**Hand-over after the visit: driverless tug with shelf cart**

The customer is an integrator who builds assembly lines for wind-turbine plants and puts our trucks into them under his own name. He wants a laser-guided tug and a shelf cart to go with it. The tug must fetch a cart by itself, bring it to a station and leave it there. We supply both, 200 sets a year.

**Load.** 220 kg of parts: up to 1,500 N spread over a lower shelf and 700 N over an upper one. Each shelf needs 700 x 900 mm free. Lower loading height: 500 mm at most.

**Room.** Marked lanes are 1.1 m wide. Tug and hitched cart may be 1.7 m long and 1.7 m high. Tug and empty cart together should weigh no more than 165 kg.

**Duty.** 12 hours on a charge, with a loaded cart half of the time and a start every 30 s. At least 0.7 m/s with the cart and 1.2 m/s alone. System voltage is 48 V and rated power 950 W at most. His docks supply 48 V at 25 A, unattended.

**Hitching.** The navigation may stop 10 mm off in any direction, and it must still hitch. Each coupling point must stand 750 N, pulling or sideways. The cart must keep in line with the tug.

**Site.** Dry, dusty indoor hall with level painted concrete; joints and dips go down to 8 mm. ISO 3691-4 applies.

**People.** Emergency stops must be within reach with the cart hitched. A tripped tug must be pushable by hand. Fitters also pull loose carts by hand. The integrator's own staff will service it, so the battery and the coupling must come out without cutting or unwelding.

**Our side.** We are a sheet-metal and machine shop. We have no injection tools for large housings, and our deburring tumbler takes pieces up to 300 mm; longer edges are brushed by hand.

**Design reasoning**

**Carry the cart or only pull it**

I allow 410 kg for tug, cart and load. Rolling at 2.2% takes 410 x 9.81 x 0.022 = 88 N, and starting at 0.3 m/s² takes 123 N, so the tow needs about 210 N. Lifting the loaded cart would put some 290 kg on the tug's own wheels and frame. I leave the cart on its own castors and only pull.

A tug in front of the cart would make about 1.02 + 1.2 = 2.2 m, against 1.7 m allowed. Under the cart, with only the nose standing out, the pair is about 1.5 m long, trailing castors included. The nose carries the buttons and an emergency stop in each flank, ahead of the cart.

The heights then stack up: deck at 320 mm, wiper ring 6, running gap 10, socket 48, hitch plate 6, rail 40 and board 9. The loading height is 439 mm.

The cart's legs stand 630 mm apart and the tug is 540 mm wide over its covers. A cart castor swung fully inward still clears the cover by 20 mm.

**Keeping the drive wheels on an uneven floor**

Two driven wheels in the middle let the tug turn on the spot. Four 75 mm castors at the corners keep it level. With rigid driven wheels, an 8 mm dip would leave one hanging while the castors carry the tug. So each wheel sits on a sprung arm with about 10 mm of travel either way.

The spring, 6 N/mm squeezed by 40 mm, gives 240 N at 360 mm from the pivot. That is 345 N at the wheel, 250 mm from the pivot; the module's own weight brings it to about 405 N. In an 8 mm dip about 305 N remains.

The pivot lies low, 46 mm above the floor, so pulling or braking changes the wheel load by only 46/250 of the force. At a friction of 0.6 the pair grips with about 545 N driving and 440 N braking.

Each 400 W servo motor gives 1.27 N m. Through 16:1 and after losses I count 18 N m at the wheel, or 2 x 18 / 0.075 = 480 N in all. The gearbox is good for 40 N m against a peak of 25.

The gearbox has a hollow shaft and carries torque only. Two 6004 bearings in a housing on the arm take the wheel's load. The aluminium hub is dished over the outer one, which brings the tyre's middle within 5 mm of the outer bearing's.

**A coupling that forgives 10 mm**

One pin would let a cart on four swivel castors swing. Two 25 mm pins, 180 mm apart, hold it in line. Each socket's mouth is 38 mm wide and the pin's tip 15 mm, so a pin finds it from (38 - 15) / 2 = 11.5 mm off. Matching 20 degree cones draw the cart in.

If a motor drove the pin upward, a pin caught on a socket's rim would stall it. Instead a spring lifts the pin and a crank pushes it down. A caught pin waits and snaps in as the tug creeps on. The crank needs about 188 N x 28 mm = 5.3 N m at its worst angle, before friction; the worm motor gives 7. Its roller parks 8 mm above the raised block, and two rubber buffers catch the block first.

With 750 N at the socket, 54.5 mm above the upper bush's middle, and bushes 91 mm apart, the upper bush takes 1,200 N, or 2.4 MPa. Both bushes are plain sintered bronze.

**Frame, cart and covers at 200 a year**

The tug's frame is mostly 4 mm S235, laser-cut, bent and welded. Pieces up to 300 mm are tumbled first; longer ones have their edges brushed by hand. Two spines carry the pin units between them, and shelves outside them roof the drive modules and hold most of the electrics. Bores that must line up are reamed after welding. The metal covers have slots and wide holes, which take up the welding scatter.

The nose has a deep scanner recess and a bumper groove. Bent sheet would need many seams, and we have no injection tool. It is vacuum-formed from 3 mm ABS over a male tool, with 3 degrees of draft on top and sides, and its openings are routed.

The cart is mostly square steel tube, sawn and welded, on legs of bent sheet. If one 40 x 40 x 1.5 cross rail took all 1,500 N at mid-span, it would see 304 N m over 2,540 mm³, or 120 MPa. The upper shelf's end rails are bolted. A hinged drawbar serves for pulling by hand, and nylon washers clamped by its bolt hold it upright.

To save mass, the deck is 3 mm aluminium and the floor has two windows under the battery tray.

**Twelve hours, and what stops the tug**

Controls, scanners and brakes draw about 75 W. Towing and starting add about 106 W for half of the time and driving alone about 55 W for the other half, so the mean is 156 W and 12 hours take 1.87 kWh. A 48 V, 50 Ah pack, used to 90% and aged to 80%, holds only 1.73 kWh.

A safety relay reads the stops, the bumper and both scanners. Each pin has a switch for down and an inductive sensor for up. Only with both pins proven down may the tug exceed 0.8 m/s. A separate sensor in the deck looks for a flag under the cart, so a hitch counts only with the sockets over the pins.

Most of the power wiring runs on the right and most signals on the left, with grommets at the walls. The motor cables rise through the shelves and flex with the arms.

**Building and servicing it**

The frame is welded and coated first. Castors, drive modules and complete pin units follow, then electrics, battery, nose, covers and deck. Six screws and the leads of antenna and cart sensor free the deck. The battery then lifts out by two straps once its clamp and plugs are off, and each pin unit lifts out after four M6 screws and its wires.

**Check against the brief**

- **Load, 220 kg:** met for spread loads. The load alone puts 120 MPa at most on a cross rail, against 235 for S235, and with the load centred each cart castor carries about 73 kg of its 150. In a dip two opposite ones may carry 146 kg each, so the cart must be weighed. Point loads on the 9 mm boards are to be tested.
- **Shelf area and loading height:** met. The boards are 806 x 1,160 mm, with 1,070 mm free between the lower one's handles; the height is 439 mm.
- **Lane, length, height:** met, at 980 mm with castors swung outward, about 1.5 m and 1.505 m. Turning on the spot, the cart's rear corner sweeps 1.04 m from the axle; lane corners must allow it.
- **Mass, 165 kg:** missed. I estimate about 190 kg, some 117 for the tug and 72 for the cart. Nothing cheap saves 25 kg; can the customer accept about 195 with the larger battery?
- **12 hours:** missed, 1,730 / 156 = 11.1 h with an aged pack. Towing without a pause gives only 9.6 h. The pack must grow to 60 Ah, for 2,070 / 156 = 13.3 h; it adds about 4 kg. At the present pack's width, height and density it would be 378 mm long instead of 315, and the 53 mm behind the pack, where the charging cables run, do not take the 63 mm more. Either a denser pack must be found or the bay laid out anew. To be tested.
- **Speed:** met, 0.8 m/s hitched and 1.4 m/s alone.
- **48 V, 950 W:** met as a sum of ratings: 800 W at the drive motors' shafts, 75 W of controls and 24 W for one pin motor. At full rating the losses would take more than the 51 W left, so a setting in each drive caps its draw at 410 W. That makes 820 + 75 + 24 = 919 W and leaves 31 W for the converter's losses; the draw at the battery is to be tested. The rated pull at 0.8 m/s takes 480 x 0.8 = 384 W at the wheels, well under the cap.
- **Dock:** met; two contacts at the tail take the dock's 25 A, which puts back 12 hours' work in about 1.6 h. The customer must confirm the 55 V or so that fill the pack.
- **Hitching 10 mm off:** met by geometry, 11.5 mm; to be tested with a loaded cart.
- **750 N per coupling point:** met in pin and bushes, at 750 x 54.5 / 1,534 = 27 MPa in hardened steel and 2.4 of some 10 MPa in bronze; the cart's sockets and the welded frame are to be tested.
- **Keeping in line:** met; 1.5 mm of play round each pin allows about 1 degree.
- **8 mm dips:** met at the drive wheels, with about 9.4 mm at the wheel before the arm touches its buffer. If both front castors of the cart drop 8 mm while the tug stands level, the front socket comes within about 1 mm of its wiper ring; this is to be tested. Screw heads 2.2 mm high would be in its way there, so they sit in recesses 3 mm deep. The screws are only 8 mm long, and their tips end 1 mm above the guide sleeve's screw heads.
- **Dust:** not shown. The switchgear sits open behind vented covers; filters must be added or a dust test passed.
- **ISO 3691-4:** missed for a person lying down. The front scanner looks through a slit at 237 mm, above the 200 mm test body, and the thin bumper cannot stop the train within its travel. Both scanners must sit lower, with beams well below 200 mm (the tail's runs at 196); mounts and covers change too. Until then, routes must be kept clear of floor work. Braking distance, stability and performance levels are still to be proven.
- **Stops within reach:** met on both sides of the nose. Missed from behind the cart, because the tail's stop is then under it. The cart needs a stop at its rear, wired to the safety relay through contacts in the hitch, at some cost per cart.
- **Pushing by hand:** met for the brakes. The loaded train rolls at 88 N; the gearboxes' drag comes on top and must be measured. The brakes have no mechanical release, and the battery can open them only while it holds its reserve. When it is flat, a portable 24 V pack feeds the release through a socket on the nose, across from the battery gauge. The pack comes with each set.
- **Pulling carts by hand:** met by the drawbar; the loaded cart rolls at 292 x 9.81 x 0.022 = 63 N.
- **Service:** met on the tug; battery and pin units are screwed in. Missed on the cart: its sockets are welded, and must be bolted on.

One more weak spot: at the drives' peak torque on a very grippy floor, the front castors may lift a few millimetres. Even the rated pull uses up to 210 of the 215 N m that hold the nose down, so the drives must be capped at 18 N m each. This is to be tested.

To the customer: the model that follows does not have the lower scanners, the cart's rear stop, its bolted sockets and the larger battery yet. We will release it only with these four, and once the mass of about 195 kg is accepted.

design.py (build123d, millimetres) builds the pieces and their assembly, and ends with product, the parts list, where each made piece names the folder of its shop programs. Its other words: bodies: what moves as one, the first standing still; joins: how the copies of a body hold; joints: a tree, each at 0 in the pose drawn; stops: copies that meet at the end of a range; couples: gears, screws, belts and cables; followers: pushed along until they touch; rolls: how it runs on the floor; springs: their two ends; cables: drawn only; order: each copy with the way it comes from, and how far; show: about six seconds of the product at work; along: threaded on before the wire is fixed; carries: the load of its use; yearly: how many are made in a year; spec: the ratings, loads, sizes and flows of such a product; drives: what moves each axis; tools: tool points with their payload. Part 1 of 5:

FILE: design.py
"""Laser-guided under-cart tug with two tow pins, and the shelf cart that it tows.

x is across the robot, y runs from nose to tail with the drive axle at 0, z is up from the floor.
"""
import math

from build123d import *


# ---- Body ----
HALF = 270
NOSE_TIP = -500
TAIL = 500
CLEAR = 25
DECK_Z, DECK_T = 320, 3
SEAM, SEAM_GAP = 321, 1.5  # the nose ends this far ahead of the axle, the tail cover begins as far behind it
COVER_T, COVER_R, COVER_LIP = 1.2, 1.2, 15
TAIL_R = 40
SKIN_X, SKIN_Y, UNDER_DECK = HALF - COVER_T, TAIL - COVER_T, DECK_Z - DECK_T
COVER_SCREW_Z = (60, 170, 280)
COVER_SLOT, DECK_SCREW_HOLE, DECK_SLOT = 7.5, 7.5, 11  # slots and wide holes take up the welded frame's scatter
TAIL_SCREW_Y = SEAM + 25
TAIL_SCREWS = [(x, z) for x in (-65, 65) for z in (160, 280)]
VENT, VENT_PITCH, VENT_COUNT, VENT_Z, TAIL_VENT_X = (70, 6), 12, 6, 150, 175
SIDE_VENT_Y, SIDE_VENT_Z = (-225, -135, -45, 45, 135, 225), 250
ANTENNA_AT = (-165, -237)
PANEL_HOLE, PANEL_KEY = 22.5, (13, 3.2)  # IEC 60947-5-1 hole for 22 mm fittings; reach and width of its key recess
FITTING_THREAD, FITTING_PITCH = 22, 1.5

# ---- Emergency stops and isolator: each sits in a well, and those in the nose's flanks stay ahead of a hitched cart ----
WELL_Y, STOP_Z, ISOLATOR_Z, TAIL_STOP_X = -365, 268, 150, -175
WELL_D, WELL_BORE, WELL_DEEP, WELL_FLOOR, WELL_FLANGE_D, WELL_FLANGE_T, WELL_HOLE = 69.6, 64, 30, 3, 78, 2.5, 70.4

# ---- Nose ----
NOSE_R, NOSE_TOP, NOSE_WALL = 450, 324, 3
NOSE_AXIS = NOSE_TIP + NOSE_R
DRAFT = 3  # of top and sides
SHOULDER_R, BROW_R = 14, 7
RECESS_HALF, RECESS_LOW, RECESS_HIGH, RECESS_Y, RECESS_R = 248, 155, 248, NOSE_TIP + 22, 6
LIP_R, ROOT_R = 4, 2
FACET = 22  # the recess's back wall sweeps back by this angle beside the scanner window
WINDOW_HALF, WINDOW_LOW, WINDOW_HIGH = 78, 158, 245
FACET_X = 81
SLIT, SLIT_END, END_SLIT, END_SLIT_LOW = 16, 244, 7, 180
PANEL_T, PANEL_X, PANEL_LOW, PANEL_HIGH = 3, 3, 158, WINDOW_HIGH - SLIT - 1  # x runs along the facet from its inner edge
PANEL_TOP_L, PANEL_FOOT_L = 160, 105
PANEL_LAP = 13  # the panel overlaps its opening
PANEL_SCREWS = [(9.5, 164.5), (9.5, 219), (98, 164.5), (144.5, 219)]
PERFORATION, PERFORATION_PITCH = 3.5, 10
BUMPER_Z, BUMPER_H, BUMPER_T, BUMPER_ARC = 60, 18, 9, 32
GROOVE_DEEP, GROOVE_H, GROOVE_ARC = 5, 20, 32.5
BUMPER_R = NOSE_R - GROOVE_DEEP
BUMPER_SCREW_ANGLES = (-27, -9, 9, 27)
LEAD_ANGLE, LEAD_HOLE = 13, 7  # where the bumper's lead enters the nose
PATCH_ARC, PATCH_H, PATCH_T = (11, 26), 20, 1
NOSE_SCREW_Y, NOSE_SCREW_Z = -SEAM - 25, (50, 90, 209)
BUTTON_Y, BUTTON_NEAR, BUTTON_FAR = -433, 52, 122
GAUGE_AT = (-198, -398)
FITTINGS = [GAUGE_AT, *[(x, BUTTON_Y) for x in (-BUTTON_FAR, -BUTTON_NEAR, 0, BUTTON_NEAR, BUTTON_FAR)], (-GAUGE_AT[0], GAUGE_AT[1])]  # the last is the release socket
FITTING_DEEP = 32

# ---- Scanners: the nose's beam runs in the middle of the slits and leaves them 87 degrees to each side; the tail's covers 70 to each side ----
SCANNER_Y, SCANNER_D, SCANNER_BASE_H, SCANNER_H = -412, 120, 56, 152
SCAN_Z, SCAN_BAND = WINDOW_HIGH - SLIT / 2, 36  # it sees legs; below it only the bumper guards, so the route is kept clear of floor work
SCANNER_HOLES = (70, 50)
MOUNT_T, MOUNT_HALF = 8, 134
TAIL_SCANNER_Y, TAIL_SCANNER_D, TAIL_SCANNER_Z, TAIL_SCANNER_BASE_H, TAIL_SCANNER_H = TAIL - 26, 70, 140, 36, 80
TAIL_SCAN_Z, TAIL_SCAN_BAND, TAIL_SLIT_HALF, TAIL_WINDOW_HALF = 196, 24, 78, 32
TAIL_FOOT, TAIL_FOOT_Y, TAIL_FOOT_HOLES, LEDGE_L = (100, 50, 4), -15, (86, 34), 66

# ---- Welded frame ----
PLATE, PLATE_R = 4, 4
BAY = 84  # half the clear width between the spines
SPINE_X, SPINE_TOP, SPINE_FLANGE, SPINE_HOLE_X = BAY + PLATE, 295, 116, 104
SPINE_WINDOWS = [*[(y, 105, 100, 100) for y in (-244, -122, 0, 122, 244)], (410, 215, 120, 100)]  # y, z, length, height
BULK_Y, BULK_FLANGE, BULK_FOOT, BULK_LEG_X, BULK_HALF = SEAM - 1, 40, 35, 232, 256
BULK_TABS = [(BULK_FOOT, 105), (193, 225)]  # the nose is screwed to them; its wells lie between and above
BULK_WINDOWS = [(0, 205, 130, 150), (-170, 142, 110, 40), (170, 142, 110, 40), (-195, 255, 70, 80), (195, 255, 70, 80)]
WING_NOTCH = (124, 283)
TAIL_PLATE_Y, TAIL_FLANGE = SKIN_Y - PLATE, 36
BEAM_R, BEAM_ARC, BEAM_FLAT, BEAM_TOP, BEAM_HOLE = BUMPER_R - NOSE_WALL - 1.5, 30, 18, 85, 12  # the beam lies close behind the bumper
FRAME_NOSE = NOSE_AXIS - math.sqrt((BEAM_R - PLATE) ** 2 - SPINE_X ** 2)
FLOOR_HOLE = 70
PAD_Z, PAD_T, PAD_X = 100, 10, 203
PAD_TOP = PAD_Z + PAD_T
PAD_HOLE_X, PAD_HOLE_Y = 122, 40
SHELF_Z = 180
POST, POST_TAP = 20, {6: 14, 4: 10}
POST_X, POST_Y, POST_FOOT = SKIN_X - POST / 2, BULK_Y - POST / 2, 45
DECK_SCREWS = [(x, y) for x in (-POST_X, POST_X) for y in (-POST_Y, POST_Y)] + [(x, TAIL - 24) for x in (-60, 60)]
EARTH_AT = (-60, 298)
GROMMET_HOLE = 40
GROMMET, LEAD_GROMMET = (GROMMET_HOLE, 32, 46, 2), (BEAM_HOLE, 8.5, 16, 1)  # hole, bore, rim and its thickness
LANE_X, LANE_Z = 114, 225  # cable lanes beside the spines
CROSS_Y, CROSS_Z = 106, 250  # cables cross the bay this far behind each pin
PLUG_Y, PLUG_Z = 52, 228
RISER_Y = -125  # the motor cables come up through the shelf here
TIE_Y, TIE_PITCH, TIE_HOLE = (-235, -125, -35, 130, 240), 16, 7  # cable ties hold the lanes to the spines

CASTOR_X, CASTOR_Y = 160, 375
SMALL_CASTOR = dict(d=75, w=25, h=PAD_Z, plate=(77, 67, 2.5), holes=(61.5, 51.5), hole=8.2, trail=30, hub=32, axle=8, race=(50, 9))
# The cart's have a hard, crowned tread and a long trail, so that they swivel from rest under load.
LARGE_CASTOR = dict(d=100, w=32, h=128, plate=(100, 85, 3), holes=(80, 60), hole=9, trail=50, hub=44, axle=10, race=(64, 10), crown=22)

# ---- Drive modules; x is measured outward from the robot's middle ----
WHEEL_D, WHEEL_W, TRACK, TREAD = 150, 50, 440, 6
TREAD_KEYS, TREAD_KEY_W, TREAD_KEY_DEEP = (14, 36), 6, 1  # grooves in the rim that the tread is moulded into
AXLE_Z, WHEEL_X = WHEEL_D / 2, (TRACK - WHEEL_W) / 2
RIM_D, DISH_D, DISH_DEEP, HUB_D, HUB_L = WHEEL_D - 2 * TREAD, 112, 33, 44, 57
HUB_HOLES, HUB_HOLE_D, HUB_HOLE_PCD = 6, 22, 78
ARM_X, ARM_T, ARM_L, ARM_TAIL = 174, 12, 250, 132
ARM_HEAD_R, ARM_BELLY_R, ARM_TAIL_H = 21, 45, 30
PIVOT_Z = CLEAR + ARM_HEAD_R  # low and far ahead, so that pulling and braking change the wheel's load little
PILOT_D, GEAR_PCD = 50, 70
WHEEL_TRAVEL = 10
ARM_SWING = round(math.degrees(math.asin(WHEEL_TRAVEL / ARM_L)), 1)
HOUSING_X, HOUSING_FLANGE_D, HOUSING_FLANGE_T, HOUSING_D, HOUSING_L, SPIGOT_L = ARM_X + ARM_T, 86, 8, 54, 38, 6.5
BEARING_BORE, BEARING_D, BEARING_W = 20, 42, 12  # ISO 15 size 6004
BEARING_X = (185, 209)
RING_GROOVE_D, RING_GROOVE_W, RING_T = 44.5, 1.85, 1.75  # DIN 472, 42 x 1.75
AXLE_X, AXLE_L, AXLE_SEAT_D, AXLE_SLIP_D, COLLAR_D = 100, 149, 20.01, 19.95, 26
KEY_W, KEY_DEEP, KEYWAY_TOP = 6, 3.5, 12.8  # DIN 6885 for a 20 mm shaft
GEAR_KEY, WHEEL_KEY = (140, 32), (238, 18)  # x and length
SPACER_X = BEARING_X[1] + BEARING_W
SPACER_L = WHEEL_X + DISH_DEEP - SPACER_X
END_WASHER_D, END_WASHER_T = 34, 4
BOSS_D, BOSS_L, PIVOT_D = 32, 60, 16
BUSH_D, BUSH_L, BUSH_FLANGE_D, BUSH_FLANGE_T = 22, 16, 28, 3
PIVOT_BUSH = (PIVOT_D, BUSH_D, BUSH_L, BUSH_FLANGE_D, BUSH_FLANGE_T, 0.04)  # the last is its interference: r7 in an H7 seat
SHIM_D, SHIM_T = 22, 1  # DIN 988; one lies on each face of each ear, chosen from 0.2 to 2 thick to suit the welded and coated fork
PIVOT_X, PIVOT_PLAY, PIVOT_PIN_L = ARM_X + BOSS_L / 2, 0.2, 87
FORK_HALF = BOSS_L / 2 + BUSH_FLANGE_T + SHIM_T + PIVOT_PLAY + PLATE
FORK_FRONT, FORK_BACK = 28, 30
STAY_T, STAY_WRAP, STAY_PLAY, STAY_ROOT = 6, 10, 0.2, 80  # the stay wraps the fork's bends, and is welded so far along the spine
STAY_WAIST, CASTOR_SWEEP = 40, 74  # its front edge keeps out of the castor's swing
CLIP_GROOVE_D, CLIP_GROOVE_W, CLIP_T = 15.2, 1.1, 1  # DIN 471, 16 x 1
CLIP_SEAT = FORK_HALF + SHIM_T + 0.1
SPRING_X, SPRING_Y = 212, 110
LUG_T, LUG_W, LUG_SEAT_D, LUG_SEAT_DEEP, LUG_HOLE = 8, 48, 35, 3, 15
SPRING_Z = AXLE_Z + LUG_T / 2 - LUG_SEAT_DEEP
SPRING_D, SPRING_WIRE, SPRING_COILS, SPRING_FITTED, SPRING_FREE = 34, 3.5, 9, 64, 104
LUG_TRAVEL = 14
CUP_D, CUP_T, CUP_SPIGOT_D, CUP_THREAD_L = 38, 12, 26, 16
BUFFER_D, BUFFER_T = 22, 6
CUP_SPIGOT_L = SPRING_FITTED - LUG_TRAVEL - BUFFER_T
DROOP_Z = AXLE_Z - LUG_T / 2 - LUG_TRAVEL - BUFFER_T
ROD_TOP, ROD_L = 186, 155
RATIO = 16
GEAR_BOX, GEAR_NECK, MOTOR_X = 80, 75, 128
MOTOR_SQUARE, MOTOR_FLANGE_T, MOTOR_L, ENCODER_L, MOTOR_SHAFT, MOTOR_OUT = 60, 7, 130, 25, 14, 25  # 60 mm servo flange
MOTOR_PLUG_X, MOTOR_PLUG_H = 6, 39
POWER_PLUG, FEEDBACK_PLUG = 90, 117  # behind the motor's flange

PIN_Y = (-280, -100)
PIN_D, PIN_L, PIN_TIP, PIN_TIP_L, STROKE = 25, 232, 5, 14, 52
WIPER_D, WIPER_T, WIPER_PCD, DECK_HOLE = 66, 6, 48, 30
WIPER_HOLE = 5.5  # round M4 screws, so that the ring is centred on the pin before they are tightened
WIPER_SEAT = (10, 3)  # sinks their heads, since a cart's socket may dip to 1 mm above the ring
PIN_FOOT = DECK_Z + WIPER_T + STROKE - PIN_L
TOP_T, TOP_FRONT, TOP_BACK, TOP_SCREW_Y = 6, -36, 56, (-20, 36)
TOP_Z = SPINE_TOP + TOP_T
GUIDE_D, GUIDE_BORE, GUIDE_L, GUIDE_FLANGE_D, GUIDE_FLANGE_T, GUIDE_PCD = 40, 32, 104, 64, 8, 51
GUIDE_BUSH = (PIN_D + 0.05, GUIDE_BORE, 20, 39, 3.5, 0.06)  # ISO 2795 flanged bush, s7 in an H7 seat
WALL_Y, WALL_HALF, WALL_FOOT, CHEEK_Y = 44, 82, 39, 5
WALL_BACK = WALL_Y + PLATE
BLOCK_HALF, BLOCK_FRONT, BLOCK_BACK, BLOCK_H, PIN_SEAT = 70, -24, 26, 30, 24
BLOCK_TOP = PIN_FOOT + PIN_SEAT
SHOULDER_Z = BLOCK_TOP - 21
PIN_GRUB_Z = (BLOCK_TOP - 6, BLOCK_TOP - 15)
SLOT_X, SLOT_W, SLOT_SPARE = 46, 9, 2  # the slots run on past both ends of the crank's reach
SHOULDER_D, SHOULDER_L, SHOULDER_HEAD = 8, 30, 13  # ISO 7379
PIN_BUFFER_D, PIN_BUFFER_TIP, PIN_BUFFER_H, PIN_BUFFER_EDGE = 40, 33.6, 20, 2.4  # two rubber buffers end the block's rise
PIN_BUFFER_PLATE, PIN_BUFFER_STUD, PIN_BUFFER_STUD_L = (38, 2), 8, 23
PIN_BUFFER_AT = (53, 5)
STOP_LUG_T, STOP_LUG_CORNER, STOP_LUG_Z = 8, 6, BLOCK_TOP + PIN_BUFFER_H
ROLLER_D, ROLLER_W, ROLLER_SHIM = 22, 7, 1  # the roller is a ball bearing, ISO 15 size 608
ROLLER_CLEAR = 8  # it parks so far above the raised block, beyond the buffers' give
THROW = (STROKE + ROLLER_CLEAR) / 2
CRANK_Z = BLOCK_TOP + ROLLER_CLEAR + ROLLER_D / 2 - THROW
CRANK_T, CRANK_HUB_R, CRANK_END_R, CRANK_Y, CRANK_GRUB = 12, 13, 9, WALL_Y - 5, 6
WORM_SHAFT, WORM_OUT, WORM_FLAT, WORM_BOX, WORM_END, WORM_BOSS = 10, 20, 4, (72, 50, 40), 22, 16
WORM_HOLES = [(x, y) for x in (-14, 42) for y in (-18, 18)]
WORM_MOTOR_D, WORM_MOTOR_L = 38, 62
LIFT_D, LIFT_WIRE, LIFT_COILS, LIFT_FREE = 42, 3.5, 9.5, 150  # compression spring under the block, on the pin's axis
LIFT_POCKET_D, LIFT_POCKET_DEEP = LIFT_D + 1, 3  # each end sits in one
LIFT_FOOT, LIFT_TOP = WALL_FOOT - LIFT_POCKET_DEEP, BLOCK_TOP - BLOCK_H + LIFT_POCKET_DEEP
LIFT_FITTED = LIFT_TOP - LIFT_FOOT
LIFT_SEAT_FRONT, LIFT_SEAT_HALVES, LIFT_DRAIN, KEY_HOLE = -30, (28, 55), 24, 8
SWITCH_BOX, SWITCH_HOLES = (27.8, 15.9, 10.3), [(-11.1, 5.15), (11.1, -5.15)]  # V3 microswitch
LEVER_HINGE, LEVER_ROLLER, LEVER_ROLLER_D, LEVER_FREE, LEVER_PRESSED = (-11.5, 8.2), (25, 3.6), 4.8, 6.9, 2.9
PLUNGER_AT, PLUNGER_TOP = 6.3, 10.85
SWITCH_PLATE, SWITCH_PLATE_AT = (32, 30), (1, -7)
SWITCH_SLOTS, SWITCH_SETTING = [(0, -14), (11, -14)], 4  # the switch slides this far on its plate's slots
UP_SENSOR_AT, UP_SENSOR_D, UP_SENSOR_L, UP_SENSOR_GAP = (-64, BLOCK_TOP - 7), 12, 50, 2  # it sees the block in the last 7 mm of its rise
CART_SENSOR_AT = (-70, 10)  # no socket passes over it, even with the robot against one of the cart's legs
CART_SENSOR_D, CART_SENSOR_L, CART_SENSOR_HEAD = 18, 40, (24, 4)
SENSOR_NUT_T = 4

# ---- Battery and electrics ----
BATTERY, BATTERY_Y = (160, 315, 260), 218
TRAY_T, TRAY_LIP = 2, 25
FLOOR_WINDOW, FLOOR_WINDOW_PITCH = (110, 135), 155  # two lighten the floor under the tray, which closes them
BATTERY_Z = CLEAR + PLATE + TRAY_T
BATTERY_BACK = BATTERY_Y + BATTERY[1] / 2
CLAMP_W, CLAMP_PAD_T = 40, 6  # the foam pad is squeezed by a third
PLUG_POLE, PLUG_END, STRAP_Y = 6, 30, 55
CHARGE_Y, CHARGE_Z = BATTERY_BACK - 21, BATTERY_Z + BATTERY[2] + 9  # the charge plug lies on top, where a hand reaches it
CONTACT_Z, CONTACT_X, CONTACT_D, CONTACT_FLATS, CONTACT_T, CONTACT_SUNK, CONTACT_STUD = 75, 24, 30, 26, 6, 3, 28
CONTACT_BLOCK, CONTACT_SCREW_X, CONTACT_WINDOW = (130, 84, 12), 55, (80, 72)  # the window leaves 8 mm round nuts and terminals
CONTACT_BORE, CONTACT_POCKET, CONTACT_SCREW_SEAT = 8.5, (CONTACT_FLATS + 0.3, CONTACT_D + 1, 6.5), (10, 6)
CONTACT_FLAT_H, CONTACT_WASHER = CONTACT_SUNK + 0.2, (16, 8.4, 1.6)  # ISO 7089 washer
DRIVE_AT, DRIVE_BOX, DRIVE_HOLES = (174, -222), (104, 120, 40), (70, 134)
DRIVE_PORTS = dict(motor=(-6, 60, 25), feedback=(6, 60, 25), supply=(36, 17, 40), bus_in=(-30, 50, 40), bus_out=(-16, 50, 40), safety=(14, 40, 40))
RAIL_X, RAIL_W, RAIL_H = 180, 35, 7.5  # IEC 60715 top-hat rail
POWER_RAIL, SIGNAL_RAIL = (18, 236), (98, 156)  # y and length
RAIL_SCREW_IN = 15
RAIL_Z = SHELF_Z + RAIL_H
MODULE_HALF, MODULE_SHOULDER, MODULE_PORT, PORT_Z, TERMINAL_PORTS, RELAY_PORTS = 40, 48, 9, 222, (-16, 0, 16), range(-33, 34, 11)
CONVERTER_Y, CONTACTOR_Y, TERMINALS_Y, BREAKER_Y = -76, (-32, 14), 68, (104, 124)
RELAY_Y, SIGNAL_TERMINALS_Y = 71, 146
BOARD_AT, BOARD, BOARD_HOLES, STANDOFF_H, STANDOFF_STUD = (-185, -50), (110, 90, 1.6), (100, 80), 10, 6
BOARD_Z = SHELF_Z + STANDOFF_H
BOARD_PLUGS = dict(front_park=(47, -26), front_motor=(47, -9), centre_motor=(47, 9), centre_park=(47, 26),
                   bus=(-47, 25), supply=(-47, 7), nose=(-47, -18), stop=(35, 38), relay=(-25, 38), cart_sensor=(6, 38))
CONTROLLER_AT, CONTROLLER_BOX, CONTROLLER_HOLES = (-198, 225), (110, 130, 55), (80, 146)

# ---- Cart ----
CART_HALF, CART_FRONT, CART_L = 445, -260, 1200
CART_BACK, CART_MID = CART_FRONT + CART_L, CART_FRONT + CART_L / 2
CART_TOP = 1500
TUBE, TUBE_WALL, STOUT_WALL, GUARD = 40, 1.5, 2, 30
CART_X, CART_ENDS = CART_HALF - TUBE / 2, (CART_FRONT + TUBE / 2, CART_BACK - TUBE / 2)
CROSS_L, SIDE_L = 2 * (CART_HALF - TUBE), CART_L - 2 * TUBE
BED_Z = 390
BED_RAILS_Y = (CART_SENSOR_AT[1], 460)
RACK_Z, RACK_H, RACK_L = 1120, 50, CROSS_L - 1
RACK_BOLT_X, RACK_BOLT_DROP, RACK_BOLTS = 378, 40, 3
RACK_EYE_X, RACK_EYE_D = (244, 314), 20
RACK_TIE_X, RACK_TIE, RACK_TIE_HEAD = (-207, 338), (4.8, 1.3), (8, 7, 6)  # two cable ties round the upper shelf's front rail
HANDLE_X, HANDLE_IN, HANDLE_PITCH, HANDLE_D, HANDLE_H, HANDLE_R = 150, 60, 96, 10, 35, 12  # a bow handle at each end of the lower board
HANDLE_TAP, PLY_BORE = 12, 6  # the board's holes for handles and ties
CORNER_T, CORNER_EDGE, CORNER_EYE, CORNER_EYE_D = 3, 12, (-27, -42), 10
GUARD_Z, LOW_RAIL_Z = 942, 165
VENT_HOLE, BAR_VENT = 4.5, 3.5  # let the air out of closed tubes while they are welded
GUSSET, GUSSET_T = 60, 3
BAR_D, BAR_WALL, BAR_R, BAR_Z, BAR_REACH = 20, 2, 40, 1015, 80
LEG_W, LEG_DEEP, LEG_T = 130, 100, 3
LEG_X, LEG_Y, FOOT_T = CART_HALF - LEG_W / 2, (CART_FRONT + LEG_DEEP / 2, CART_BACK - LEG_DEEP / 2), 8
LEG_Z = LARGE_CASTOR["h"] + FOOT_T
CART_CASTOR_X = 390
LOW_RAIL_X = CART_HALF - LEG_T - GUARD / 2
SHIELD_T, SHIELD_H, SHIELD_SCREWS = 2, 150, (42, 120)
REFLECTOR_T, REFLECTOR_TOP, REFLECTOR_NOTCH = 3, 420, (44, 24)
PLY, PLY_W, PLY_L = 9, CROSS_L - 4, CART_L - 40
PLY_SCREW_X, PLY_SCREW_IN, PLY_HOLE, PLY_RECESS, PLY_WASHER = 300, 30, 8, (12, 1), (15, 5.3, 2)  # wide holes take up the welded cart's scatter
HITCH_T, HITCH_W, HITCH_FRONT = 6, 100, CART_FRONT - 55
SOCKET_D, SOCKET_BORE, SOCKET_MOUTH, SOCKET_Z, SOCKET_CONE = 40, 28, 38, 336, 14
SOCKET_PAD_T = 8  # each raised pin presses on it, which holds the robot's nose down
FLAG_D, FLAG_L = 25, 40  # it hangs under a cross rail; nothing else on the cart sensor's line comes within its 40 mm
KNUCKLE, HINGE_Z = (64, 40, 35), 405
HINGE_Y = CART_FRONT - KNUCKLE[1] / 2
EYE_D, EYE_L, EYE_BORE, FRICTION_T = 25, 20, 8.5, 1.6
EYE_X = KNUCKLE[0] / 2 + FRICTION_T
LOOP_D, LOOP_R, LOOP_LEAN = 12, 18, 6.7
WEB_Z, WEB_T = (448, 483), 4

# ---- What the cart carries ----
TRAY, TRAY_AT = (240, 900, 101), (-285, 260)
ROLL_D, ROLL_CORE, ROLL_L, ROLL_AT = 200, 70, 700, (-315, 230)
BAND_W, BAND_T, BAND_IN = 14, 0.6, 40
COIL_T, COIL_Y, COIL_LEAN, HOSE_D = 110, 560, 45, 36
NOTICE, NOTICE_X = (297, 210, 0.5), 83

# ---- Standard fasteners: head diameter and height, key, pitch ----
CAP = {3: (5.5, 3, 2.5), 4: (7, 4, 3), 5: (8.5, 5, 4), 6: (10, 6, 5), 8: (13, 8, 6)}  # ISO 4762
BUTTON = {3: (5.7, 1.65, 2), 4: (7.6, 2.2, 2.5), 5: (9.5, 2.75, 3), 6: (10.5, 3.3, 4), 8: (14, 4.4, 5)}  # ISO 7380
NUT = {4: (7, 3.2), 5: (8, 4.7), 8: (13, 6.8), 10: (16, 8.4)}  # ISO 4032, across flats and height
PITCH = {3: 0.5, 4: 0.7, 5: 0.8, 6: 1, 8: 1.25, 10: 1.5}
SENSOR_PITCH = 1  # IEC 60947-5-2 barrels, M12 and M18
CLEARANCE = {3: 3.4, 4: 4.5, 5: 5.5, 6: 6.6, 8: 9, 10: 11}
CLINCH = {4: (5.4, 7.9, 2), 5: (6.4, 8.7, 2), 6: (8.7, 11, 4)}  # self-clinching nuts: shank and its hole, body, height
RIVET_NUT, RIVET_HEAD_T = {5: (7, 12.5, 5.5), 6: (9, 14.5, 6.5)}, 0.6  # blind rivet nuts with a reduced head: hole, length, thread
SUNK_HEAD = 2.24  # ISO 10642 head, times the thread

UP, DOWN = (Align.CENTER, Align.CENTER, Align.MIN), (Align.CENTER, Align.CENTER, Align.MAX)
SIDES = (-1, 1)
CUT = Mode.SUBTRACT


def sin(degrees):
    return math.sin(math.radians(degrees))


def cos(degrees):
    return math.cos(math.radians(degrees))


def tan(degrees):
    return math.tan(math.radians(degrees))


def level(z):
    return Plane.XY.offset(z)


def across(y):
    """The upright plane at y, with x and z as its axes; it faces the nose."""
    return Plane.XZ.offset(-y)


def along(x):
    """The upright plane at x, with y and z as its axes."""
    return Plane.YZ.offset(x)


def facing(origin, way, x_dir=None):
    """A place whose z axis points that way."""
    return Location(Plane(origin, x_dir=x_dir, z_dir=way))


def grid(pitches, centre=(0, 0)):
    """The four corners of a hole pattern."""
    return [(centre[0] + a * pitches[0] / 2, centre[1] + b * pitches[1] / 2) for a in SIDES for b in SIDES]


def ring_of(pcd, count, start=45):
    return [(pcd / 2 * cos(start + k * 360 / count), pcd / 2 * sin(start + k * 360 / count)) for k in range(count)]


def half_section(profile):
    """The sketch of a turned piece, from (diameter, z) corners."""
    with BuildSketch(Plane.XZ) as sketch:
        Polygon(*[(d / 2, z) for d, z in profile], align=None)
    return sketch.sketch


def bent_section(plane, corners, t, r):
    """The sketch of bent sheet: its outside runs anticlockwise through the corners, r is the inside radius, or one for each bend."""
    outside = [Vector(c) for c in corners]
    lefts = [Vector(a.Y - b.Y, b.X - a.X).normalized() for a, b in zip(outside, outside[1:])]
    mitres = [lefts[0], *[(a + b) / (1 + a.dot(b)) for a, b in zip(lefts, lefts[1:])], lefts[-1]]
    inside = [p + m * t for p, m in zip(outside, mitres)]
    with BuildSketch(plane) as sketch:
        Polygon(*outside, *inside[::-1], align=None)
        for k, radius in enumerate(r if isinstance(r, tuple) else [r] * (len(corners) - 2), 1):
            for points, more in ((inside, 0), (outside, t)):
                fillet(sketch.vertices().sort_by_distance(points[k])[0], radius + more)
    return sketch.sketch


def circles(points, d, mode=Mode.ADD):
    """Round holes in the sketch at hand."""
    with Locations(*points):
        Circle(d / 2, mode=mode)


def windows(boxes, mode=Mode.ADD):
    """Round-cornered openings (u, v, width, height) in the sketch at hand."""
    for u, v, w, h in boxes:
        with Locations((u, v)):
            RectangleRounded(w, h, min(12, h / 3), mode=mode)


def slots(points, length, d, rotation=0, mode=Mode.ADD):
    """Slotted holes in the sketch at hand."""
    with Locations(*points):
        SlotOverall(length, d, rotation=rotation, mode=mode)


def drill(places, d, depth):
    """Flat-bottomed holes in the part at hand, down each place's z axis."""
    with Locations(*places):
        Cylinder(d / 2, depth, align=DOWN, mode=CUT)


def tap(places, d, depth):
    """Blind threads in the part at hand; the core hole runs three pitches further."""
    drill(places, d, depth)
    drill(places, round(d - PITCH[d] + 0.001, 1), depth + 3 * PITCH[d])


def shifted(place, distance):
    """The same place, moved along its own z axis."""
    return place * Pos(0, 0, distance)


# ---- Places that several pieces share ----
def nose_side(side, y, z):
    """On the outside of the nose's flank."""
    return facing((side * (HALF + (y + SEAM) * tan(DRAFT)), y, z), (side * cos(DRAFT), -sin(DRAFT), 0), (0, 0, 1))


def nose_top(x, y):
    return facing((x, y, NOSE_TOP + (y + SEAM) * tan(DRAFT)), (0, -sin(DRAFT), cos(DRAFT)), (1, 0, 0))


def nose_face(angle, radius, z):
    """On the curved front, at an angle from straight ahead."""
    return facing((radius * sin(angle), NOSE_AXIS - radius * cos(angle), z), (sin(angle), -cos(angle), 0), (0, 0, 1))


def facet(side, u, z):
    """On the recess's back wall, u outward from the window."""
    return facing((side * (FACET_X + u * cos(FACET)), RECESS_Y + u * sin(FACET), z), (side * sin(FACET), -cos(FACET), 0), (0, 0, 1))


def axle_line(side, x):
    """On the drive axle, z outward and x toward the tail."""
    return facing((side * x, 0, AXLE_Z), (side, 0, 0), (0, 1, 0))


def pivot_line(side, x):
    return Pos(0, -ARM_L, PIVOT_Z - AXLE_Z) * axle_line(side, x)


def tail_face(x, z):
    return facing((x, TAIL, z), (0, 1, 0), (1, 0, 0))


def lever_tip(angle):
    """The middle of a limit switch's roller, in the switch's own frame."""
    return (LEVER_HINGE[0] + LEVER_ROLLER[0] * cos(angle) - LEVER_ROLLER[1] * sin(angle),
            LEVER_HINGE[1] + LEVER_ROLLER[0] * sin(angle) + LEVER_ROLLER[1] * cos(angle))


def switch_place():
    """Behind a pin frame, where a guide screw's head presses the switch at the foot of the stroke."""
    u, v = lever_tip(LEVER_PRESSED)
    return facing((SLOT_X + u, WALL_BACK + PLATE, SHOULDER_Z - STROKE - SHOULDER_HEAD / 2 - LEVER_ROLLER_D / 2 - v), (0, 1, 0), (-1, 0, 0))


NOSE_SCREWS = [nose_side(s, NOSE_SCREW_Y, z) for s in SIDES for z in NOSE_SCREW_Z]
PANEL_FIXINGS = [shifted(facet(s, u, z), -NOSE_WALL) * Rot(180, 0, 0) for s in SIDES for u, z in PANEL_SCREWS]
BUMPER_FIXINGS = [nose_face(a, BUMPER_R - NOSE_WALL, BUMPER_Z) * Rot(180, 0, 0) for a in BUMPER_SCREW_ANGLES]
BEAM_HOLES = [nose_face(a, BEAM_R, BUMPER_Z) for a in (*BUMPER_SCREW_ANGLES, LEAD_ANGLE)]
NOSE_EARTH = nose_side(-1, -385, 130)  # stud of the antistatic lead
STOP_WELLS = [tail_face(TAIL_STOP_X, STOP_Z), *[nose_side(s, WELL_Y, STOP_Z) for s in SIDES]]
ISOLATOR_WELL = nose_side(1, WELL_Y, ISOLATOR_Z)
WELLS = [*STOP_WELLS, ISOLATOR_WELL]
SWITCH = switch_place()
SWITCH_SCREWS = [SWITCH * Pos(u, v) for u, v in SWITCH_HOLES]
SWITCH_PLATE_SCREWS = [SWITCH * Pos(u, v) for u, v in SWITCH_SLOTS]
WORM_PLACE = facing((0, WALL_BACK, CRANK_Z), (0, -1, 0), (0, 0, 1))
UP_SENSOR = facing((UP_SENSOR_AT[0], WALL_BACK, UP_SENSOR_AT[1]), (0, 1, 0), (0, 0, 1))
TAIL_SCANNER_SCREWS = grid(TAIL_FOOT_HOLES, (0, TAIL_SCANNER_Y + TAIL_FOOT_Y))


# ======== Nose ========
def recess_form(wall):
    """The scanner recess as a solid; wall is how far it is grown toward the inside of the shell."""
    with BuildPart() as recess:
        for y in (NOSE_TIP - 10, RECESS_Y + 85):
            grown = wall + (RECESS_Y - y) * tan(DRAFT / 2)
            with BuildSketch(across(y)):
                with Locations((0, (RECESS_LOW + RECESS_HIGH) / 2)):
                    RectangleRounded(2 * (RECESS_HALF + 2 + grown), RECESS_HIGH - RECESS_LOW + 2 * grown, RECESS_R + grown)
        loft(ruled=True)
        knee, back = FACET_X - wall * tan(FACET / 2), RECESS_Y + wall
        end = back + (HALF - knee) * tan(FACET)
        with BuildSketch():
            Polygon((-HALF, NOSE_TIP - 20), (HALF, NOSE_TIP - 20), (HALF, end), (knee, back), (-knee, back), (-HALF, end), align=None)
        extrude(amount=NOSE_TOP, mode=Mode.INTERSECT)
        back_wall = [f for f in recess.faces().filter_by(GeomType.PLANE) if f.normal_at().Y > 0.9]
        rim = [e for f in back_wall for e in f.edges() if abs(e.center().X) > FACET_X + 1 or e.bounding_box().size.Z < 1]
        fillet(rim, ROOT_R + wall)
    return recess.part


def groove_form(wall):
    """The bumper's groove as a solid, with flanks and ends at 45 degrees."""
    floor, half, flare = BUMPER_R - wall, GROOVE_H / 2 + wall * tan(22.5), 12
    arc = GROOVE_ARC + math.degrees(wall * tan(22.5) / floor)
    with BuildPart() as groove:
        with BuildSketch(Plane((0, NOSE_AXIS, BUMPER_Z), x_dir=(-sin(40), -cos(40), 0), z_dir=(-cos(40), sin(40), 0))):
            Polygon((floor, -half), (floor + flare, -half - flare), (floor + flare, half + flare), (floor, half), align=None)
        revolve(axis=Axis((0, NOSE_AXIS, 0), (0, 0, 1)), revolution_arc=80)
        for side in SIDES:
            end = nose_face(side * arc, floor, BUMPER_Z).position
            split(bisect_by=Plane(end, z_dir=(side * sin(arc - 45), -cos(arc - 45), 0)))
    return groove.part


def nose_form(wall=0, beyond=0, eased=0):
    """The nose as a solid: its outside, or with a wall the tool that it is formed over, which runs beyond the trim lines and is eased at the front."""
    back = beyond - SEAM
    with BuildPart() as nose:
        with BuildSketch(level(CLEAR - beyond)) as plan:
            with Locations((0, NOSE_AXIS)):
                Circle(NOSE_R - wall - eased)
            flank = [(HALF - wall / cos(DRAFT) + (y + SEAM) * tan(DRAFT), y) for y in (NOSE_TIP - 10, back)]
            Polygon(*flank, *[(-x, y) for x, y in flank[::-1]], align=None, mode=Mode.INTERSECT)
            fillet(plan.vertices().filter_by(lambda v: abs(v.X) > 1 and v.Y < back - 1), SHOULDER_R - wall)
        extrude(amount=NOSE_TOP + beyond)
        split(bisect_by=Plane(shifted(nose_top(0, -SEAM), -wall)), keep=Keep.BOTTOM)
        fillet(nose.faces().sort_by(Axis.Z)[-1].edges().sort_by(Axis.Y)[:-1], BROW_R - wall)
        add(recess_form(wall), mode=CUT)
        front = nose.faces().filter_by(GeomType.CYLINDER).sort_by(SortBy.AREA)[-1]
        fillet(front.inner_wires()[0].edges(), LIP_R - wall)
        add(groove_form(wall), mode=CUT)
        front = nose.faces().filter_by(GeomType.CYLINDER).sort_by(SortBy.AREA)[-1]
        fillet(front.inner_wires().sort_by(Axis.Z)[0].edges(), LIP_R - wall)
    return nose.part


def panel_outline(inset=0):
    """Corners of a recess panel along its facet; with an inset, of the opening behind it."""
    slope = (PANEL_TOP_L - PANEL_FOOT_L) / (PANEL_HIGH - PANEL_LOW)
    low, high = PANEL_LOW + inset, PANEL_HIGH - inset / 2
    outer = [PANEL_X + PANEL_FOOT_L + (z - PANEL_LOW) * slope - inset * math.hypot(1, slope) for z in (low, high)]
    return [(PANEL_X + inset, low), (outer[0], low), (outer[1], high), (PANEL_X + inset, high)]


def nose_openings():
    """What is routed out of the recess, as outlines in x and z: scanner window with its slits, and the two vents."""
    right = [(WINDOW_HALF, WINDOW_LOW), (WINDOW_HALF, WINDOW_HIGH - SLIT), (SLIT_END - END_SLIT, WINDOW_HIGH - SLIT),
             (SLIT_END - END_SLIT, END_SLIT_LOW), (SLIT_END, END_SLIT_LOW), (SLIT_END, WINDOW_HIGH)]
    vents = [[(s * (FACET_X + u * cos(FACET)), z) for u, z in panel_outline(PANEL_LAP)] for s in SIDES]
    return [right + [(-x, z) for x, z in right[::-1]], *vents]


OPENING_R = 3


def make_nose_shell():
    with BuildPart() as shell:
        add(nose_form())
        add(nose_form(NOSE_WALL, 5), mode=CUT)
        with BuildSketch(across(NOSE_TIP)) as openings:
            for outline in nose_openings():
                Polygon(*outline, align=None)
            fillet(openings.vertices(), OPENING_R)
        extrude(amount=-105, mode=CUT)
        drill([shifted(nose_top(*at), 1) for at in FITTINGS], PANEL_HOLE, NOSE_WALL + 2)
        for places, d in ((NOSE_SCREWS + [NOSE_EARTH] + BUMPER_FIXINGS, CLEARANCE[4]), (PANEL_FIXINGS, CLEARANCE[3])):
            drill([shifted(p, 1) for p in places], d, NOSE_WALL + 2)
        drill([nose_face(LEAD_ANGLE, BUMPER_R + 1, BUMPER_Z)], LEAD_HOLE, NOSE_WALL + 2)
        drill([shifted(well, 1) for well in WELLS[1:]], WELL_HOLE, NOSE_WALL + 2)
    return shell.part


WELL_BACK = -WELL_DEEP - WELL_FLOOR
WELL_PROFILE = [(PANEL_HOLE, WELL_BACK), (WELL_D - 2, WELL_BACK), (WELL_D, WELL_BACK + 1), (WELL_D, 0), (WELL_FLANGE_D, 0), (WELL_FLANGE_D, WELL_FLANGE_T - 1),
                (WELL_FLANGE_D - 2, WELL_FLANGE_T), (WELL_BORE + 2, WELL_FLANGE_T), (WELL_BORE, WELL_FLANGE_T - 1), (WELL_BORE, -WELL_DEEP), (PANEL_HOLE, -WELL_DEEP)]


def make_control_well():
    """Its flange lies on the cover at z = 0. A stop's head stands out of it far enough for a palm, and less far than the charging contacts."""
    with BuildPart() as well:
        revolve(half_section(WELL_PROFILE), Axis.Z)
        with Locations((0, 0, WELL_BACK)):
            Box(*PANEL_KEY, WELL_FLOOR, align=(Align.MIN, Align.CENTER, Align.MIN), mode=CUT)
    return well.part


def make_recess_panel():
    """Perforated air inlet; turned over, it serves the other side."""
    (left, low), (foot, _), (tip, high), _ = panel_outline(PANEL_LAP + PERFORATION)
    with BuildPart() as panel:
        with BuildSketch() as blank:
            Polygon(*panel_outline(), align=None)
            fillet(blank.vertices(), 2)
            rows = [low + k * PERFORATION_PITCH for k in range(int((high - low) // PERFORATION_PITCH) + 1)]
            ends = [foot + (tip - foot) * (z - low) / (high - low) for z in rows]
            circles([(left + k * PERFORATION_PITCH, z) for z, end in zip(rows, ends)
                     for k in range(int((end - left) // PERFORATION_PITCH) + 1)], PERFORATION, CUT)
            circles(PANEL_SCREWS, 3, CUT)
        extrude(amount=PANEL_T)
    return panel.part


def arc_section(radius, t, arcs, z):
    """The sketch of a strip that follows the nose, between two angles."""
    with BuildSketch(level(z)) as sketch:
        with BuildLine():
            inner, outer = (CenterArc((0, NOSE_AXIS), r, arcs[0] - 90, arcs[1] - arcs[0]) for r in (radius, radius + t))
            Line(inner @ 0, outer @ 0)
            Line(inner @ 1, outer @ 1)
        make_face()
    return sketch.sketch


def make_lead_cover():
    """White strip over the bumper where its lead is joined; it gives with the rubber."""
    with BuildPart() as cover:
        extrude(arc_section(BUMPER_R + BUMPER_T, PATCH_T, PATCH_ARC, BUMPER_Z - PATCH_H / 2), PATCH_H)
    return cover.part


def make_scanner_plate():
    near, far = -CASTOR_Y + PAD_HOLE_Y + 8, -CASTOR_Y - PAD_HOLE_Y - 12
    with BuildPart() as plate:
        with BuildSketch() as blank:
            Polygon((-MOUNT_HALF, near), (-MOUNT_HALF, far), (-SCANNER_D / 2, far - 22), (SCANNER_D / 2, far - 22), (MOUNT_HALF, far), (MOUNT_HALF, near), align=None)
            fillet(blank.vertices(), 6)
            circles(grid((2 * PAD_HOLE_X, 2 * PAD_HOLE_Y), (0, -CASTOR_Y)) + grid(SCANNER_HOLES, (0, SCANNER_Y)), CLEARANCE[5], CUT)
            circles(LEVELLERS, 6, CUT)
        extrude(amount=MOUNT_T)
    return plate.part


LEVELLERS = [(s * (PAD_HOLE_X - 20), -CASTOR_Y - PAD_HOLE_Y) for s in SIDES]


# ======== Welded frame ========
def make_floor():
    with BuildPart() as floor:
        with BuildSketch():
            with Locations((0, (FRAME_NOSE + TAIL_PLATE_Y) / 2)):
                Rectangle(2 * BAY, TAIL_PLATE_Y - FRAME_NOSE)
            circles([(0, y) for y in (-CASTOR_Y, *PIN_Y)], FLOOR_HOLE, CUT)
            windows([(0, BATTERY_Y + s * FLOOR_WINDOW_PITCH / 2, *FLOOR_WINDOW) for s in SIDES], CUT)
        extrude(amount=PLATE)
    return floor.part


SPINE_GROMMETS = [(y + CROSS_Y, CROSS_Z) for y in PIN_Y] + [(PLUG_Y, PLUG_Z)]
SPINE_SCREWS_Y = [y + dy for y in PIN_Y for dy in TOP_SCREW_Y]
SPINE_NUTS_Y = [*SPINE_SCREWS_Y, BATTERY_Y]


def make_right_spine():
    with BuildPart() as spine:
        extrude(bent_section(across(TAIL_PLATE_Y), [(SPINE_FLANGE, SPINE_TOP), (BAY, SPINE_TOP), (BAY, CLEAR)], PLATE, PLATE_R), TAIL_PLATE_Y + BULK_Y)
        with BuildSketch(along(BAY)):
            with Locations((FRAME_NOSE, CLEAR)):
                Rectangle(-FRAME_NOSE - BULK_Y, PAD_TOP - CLEAR, align=Align.MIN)
        extrude(amount=PLATE)
        with BuildSketch(along(BAY)):
            windows(SPINE_WINDOWS)
            circles(SPINE_GROMMETS, GROMMET_HOLE)
            circles([(y, LANE_Z + s * TIE_PITCH / 2) for y in TIE_Y for s in SIDES], TIE_HOLE)
        extrude(amount=PLATE, mode=CUT)
        drill([(SPINE_HOLE_X, y, SPINE_TOP) for y in SPINE_NUTS_Y], CLINCH[6][0], PLATE)
    return spine.part


def make_left_spine():
    with BuildPart() as spine:
        add(mirror(make_right_spine(), Plane.YZ, mode=Mode.PRIVATE))
    return spine.part

def make_bulkhead():
    """Its tabs toe in with the nose, which is screwed to them. Its tongue goes down between the spines to the floor and takes the pins' side loads."""
    flank = [(HALF - NOSE_WALL / cos(DRAFT) + (y + SEAM) * tan(DRAFT), y) for y in (-BULK_Y - BULK_FLANGE, -BULK_Y)]
    with BuildPart() as bulkhead:
        for low, high in BULK_TABS:
            extrude(bent_section(level(low), flank + [(-x, y) for x, y in flank[::-1]], PLATE, PLATE_R), high - low)
        with BuildSketch(across(-BULK_Y)):
            with Locations((0, (BULK_FOOT + UNDER_DECK) / 2)):
                Rectangle(2 * BULK_HALF, UNDER_DECK - BULK_FOOT)
        extrude(amount=PLATE)
        with BuildSketch(across(-BULK_Y)):
            Rectangle(2 * BULK_LEG_X, 2 * PAD_TOP)
            windows(BULK_WINDOWS)
            circles([(s * LANE_X, LANE_Z) for s in SIDES], GROMMET_HOLE)
            circles([EARTH_AT], 4)
        extrude(amount=PLATE, mode=CUT)
        with BuildSketch(across(-BULK_Y)):
            with Locations((0, CLEAR + PLATE)):
                Rectangle(2 * BAY, PAD_TOP - CLEAR - PLATE, align=(Align.CENTER, Align.MIN))
        extrude(amount=PLATE)
        drill(NOSE_SCREWS, 4, NOSE_WALL + PLATE + 1)
    return bulkhead.part


def make_bumper_beam():
    """It takes a bump into the spines' noses and, by its legs, into the bulkhead. The holes clear the bumper's screws and lead."""
    knee = nose_face(BEAM_ARC, BEAM_R, 0).position + Vector(cos(BEAM_ARC), sin(BEAM_ARC)) * (BEAM_FLAT + (PLATE + PLATE_R) * tan(45 - BEAM_ARC / 2))
    tip, foot = NOSE_AXIS - BEAM_R / cos(BEAM_ARC), -BULK_Y - PLATE
    corners = [(-knee.X, foot), (-knee.X, knee.Y), (0, tip), (knee.X, knee.Y), (knee.X, foot)]
    with BuildPart() as beam:
        extrude(bent_section(level(BULK_FOOT), corners, PLATE, (PLATE_R, BEAM_R - PLATE, PLATE_R)), BEAM_TOP - BULK_FOOT)
        drill([shifted(place, 1) for place in BEAM_HOLES], BEAM_HOLE, PLATE + 2)
    return beam.part


def wing(side):
    with BuildPart() as plate:
        extrude(bent_section(level(BULK_FOOT), [(SPINE_X, BULK_Y), (SKIN_X, BULK_Y), (SKIN_X, BULK_Y + BULK_FLANGE)], PLATE, PLATE_R), UNDER_DECK - BULK_FOOT)
        with BuildSketch(across(BULK_Y)):
            Rectangle(2 * BULK_LEG_X, 2 * PAD_TOP)
            with Locations((WING_NOTCH[0], WING_NOTCH[1])):
                Rectangle(HALF, HALF, align=(Align.MAX, Align.MIN))
            if side < 0:
                circles([(LANE_X, LANE_Z)], GROMMET_HOLE)
                circles([(-x, z) for x, z in grid(CONTROLLER_HOLES, CONTROLLER_AT)], 4)
            else:
                windows([box for box in BULK_WINDOWS if box[0] > 0])
        extrude(amount=-PLATE, mode=CUT)
        drill([facing((SKIN_X, TAIL_SCREW_Y, z), (1, 0, 0)) for z in COVER_SCREW_Z], 4, PLATE)
        if side < 0:
            mirror(about=Plane.YZ, mode=Mode.REPLACE)
    return plate.part


def make_right_wing():
    return wing(1)


def make_left_wing():
    return wing(-1)


def tail_openings():
    """The tail scanner's window with its slits, and the window behind the charging contacts, in the sketch at hand."""
    top, slit = TAIL_SCANNER_Z + TAIL_SCANNER_H + 4, [TAIL_SCAN_Z + s * SLIT / 2 for s in SIDES]
    right = [(TAIL_WINDOW_HALF, TAIL_SCANNER_Z - 2), (TAIL_WINDOW_HALF, slit[0]), (TAIL_SLIT_HALF, slit[0]), (TAIL_SLIT_HALF, slit[1]), (TAIL_WINDOW_HALF, slit[1]), (TAIL_WINDOW_HALF, top)]
    window = Polygon(*right, *[(-x, z) for x, z in right[::-1]], align=None)
    fillet(window.vertices(), OPENING_R)
    windows([(0, CONTACT_Z, *CONTACT_WINDOW)])


def make_tail_plate():
    with BuildPart() as plate:
        extrude(bent_section(along(-SPINE_X), [(SKIN_Y, CLEAR), (SKIN_Y, UNDER_DECK), (SKIN_Y - TAIL_FLANGE, UNDER_DECK)], PLATE, PLATE_R), 2 * SPINE_X)
        with BuildSketch(across(SKIN_Y)):
            tail_openings()
            circles(TAIL_SCREWS, 4)
            circles([(s * CONTACT_SCREW_X, CONTACT_Z) for s in SIDES], CLINCH[5][0])
        extrude(amount=PLATE, mode=CUT)
        drill([(x, y, UNDER_DECK) for x, y in DECK_SCREWS[4:]], CLINCH[6][0], PLATE)
    return plate.part


def make_scanner_ledge():
    """Between the spines, under the tail scanner."""
    with BuildPart() as ledge:
        with BuildSketch():
            with Locations((0, TAIL_PLATE_Y - LEDGE_L / 2)):
                Rectangle(2 * BAY, LEDGE_L)
            circles(TAIL_SCANNER_SCREWS, 5, CUT)
        extrude(amount=PLATE)
    return ledge.part


def rail_screws(side):
    y, length = POWER_RAIL if side > 0 else SIGNAL_RAIL
    return [(side * RAIL_X, y + end * (length / 2 - RAIL_SCREW_IN)) for end in SIDES]


def drive_screws(side):
    return grid(DRIVE_HOLES, (side * DRIVE_AT[0], DRIVE_AT[1]))


def shelf(side):
    """Roofs a drive module and carries the electrics of that side."""
    inner, outer = SPINE_X, SKIN_X - POST
    with BuildPart() as plate:
        with BuildSketch():
            with Locations((side * (inner + outer) / 2, 0)):
                Rectangle(outer - inner, 2 * BULK_Y)
            circles([(side * MOTOR_X, RISER_Y)], GROMMET_HOLE, CUT)
            circles([(side * SPRING_X, SPRING_Y)], CLEARANCE[10], CUT)
            circles(drive_screws(side) + rail_screws(side), 4, CUT)
            if side < 0:
                circles(grid(BOARD_HOLES, BOARD_AT), 3, CUT)
        extrude(amount=PLATE)
    return plate.part


def make_right_shelf():
    return shelf(1)


def make_left_shelf():
    return shelf(-1)


def make_castor_pad():
    """About the castor's swivel axis."""
    with BuildPart() as pad:
        with BuildSketch() as blank:
            with Locations(((SPINE_X + PAD_X) / 2 - CASTOR_X, 0)):
                Rectangle(PAD_X - SPINE_X, 2 * (CASTOR_Y - BULK_Y))
            fillet(blank.vertices().group_by(Axis.X)[-1], 10)
            circles(grid(SMALL_CASTOR["holes"]), 8, CUT)
            circles([(PAD_HOLE_X - CASTOR_X, s * PAD_HOLE_Y) for s in SIDES], 5, CUT)
        extrude(amount=PAD_T)
    return pad.part


def make_deck_post():
    with BuildPart() as post:
        with BuildSketch(level(POST_FOOT)):
            Rectangle(POST, POST)
        extrude(amount=UNDER_DECK - POST_FOOT)
        tap([(0, 0, UNDER_DECK)], 6, POST_TAP[6])
        tap([facing((POST / 2, 0, z), (1, 0, 0)) for z in COVER_SCREW_Z], 4, POST_TAP[4])
    return post.part


def make_pivot_fork():
    """About the pivot's axis; its top is welded under the shelf and its foot into the stay."""
    corners = [(-FORK_HALF, FORK_BACK), (-FORK_HALF, -FORK_FRONT), (FORK_HALF, -FORK_FRONT), (FORK_HALF, FORK_BACK)]
    with BuildPart() as fork:
        extrude(bent_section(level(CLEAR - PIVOT_Z), corners, PLATE, PLATE_R), SHELF_Z - PLATE - CLEAR)
        Cylinder(PIVOT_D / 2, 3 * FORK_HALF, rotation=(0, 90, 0), mode=CUT)
    return fork.part


def make_fork_stay():
    """Ties the fork's foot to spine, bulkhead and post at the pivot's height; turned over, it serves the left side.
    At the tyre's full side grip of 243 N the welds see 80 MPa at most, and the frame lets the wheel shift 0.2 mm."""
    front, back = CASTOR_SWEEP - CASTOR_Y, STAY_WRAP - ARM_L - FORK_FRONT
    inner, outer = (CASTOR_X + s * STAY_WAIST / 2 for s in SIDES)
    with BuildPart() as stay:
        with BuildSketch() as blank:
            Polygon((SPINE_X, -BULK_Y), (inner, front), (outer, front), (BULK_LEG_X, -BULK_Y), (BULK_HALF, -BULK_Y), (BULK_HALF, back),
                    (inner, back), (SPINE_X, STAY_ROOT - BULK_Y), align=None)
            fillet(blank.vertices().filter_by_position(Axis.X, inner - 1, outer + 1), STAY_WAIST)
            with Locations((PIVOT_X, -ARM_L)):
                RectangleRounded(2 * (FORK_HALF + STAY_PLAY), 2 * FORK_FRONT, PLATE + PLATE_R, mode=CUT)
        extrude(amount=STAY_T)
    return stay.part


def make_battery_tray():
    half = BATTERY[1] / 2 + 2 * TRAY_T + 0.5
    with BuildPart() as tray:
        extrude(bent_section(along(-BATTERY[0] / 2 + 10), [(-half, TRAY_LIP), (-half, 0), (half, 0), (half, TRAY_LIP)], TRAY_T, TRAY_T), BATTERY[0] - 20)
    return tray.part


def make_battery_clamp():
    with BuildPart() as clamp:
        with BuildSketch():
            RectangleRounded(2 * SPINE_FLANGE, CLAMP_W, 6)
            circles([(s * SPINE_HOLE_X, 0) for s in SIDES], CLEARANCE[6], CUT)
        extrude(amount=TOP_T)
    return clamp.part


def make_clamp_pad():
    with BuildPart() as pad:
        with BuildSketch():
            RectangleRounded(BATTERY[0] - 20, CLAMP_W - 10, 3)
        extrude(amount=CLAMP_PAD_T)
    return pad.part


# ======== Covers ========
WIPER_SCREWS = [(x, y + dy) for y in PIN_Y for x, dy in ring_of(WIPER_PCD, 3, 90)]
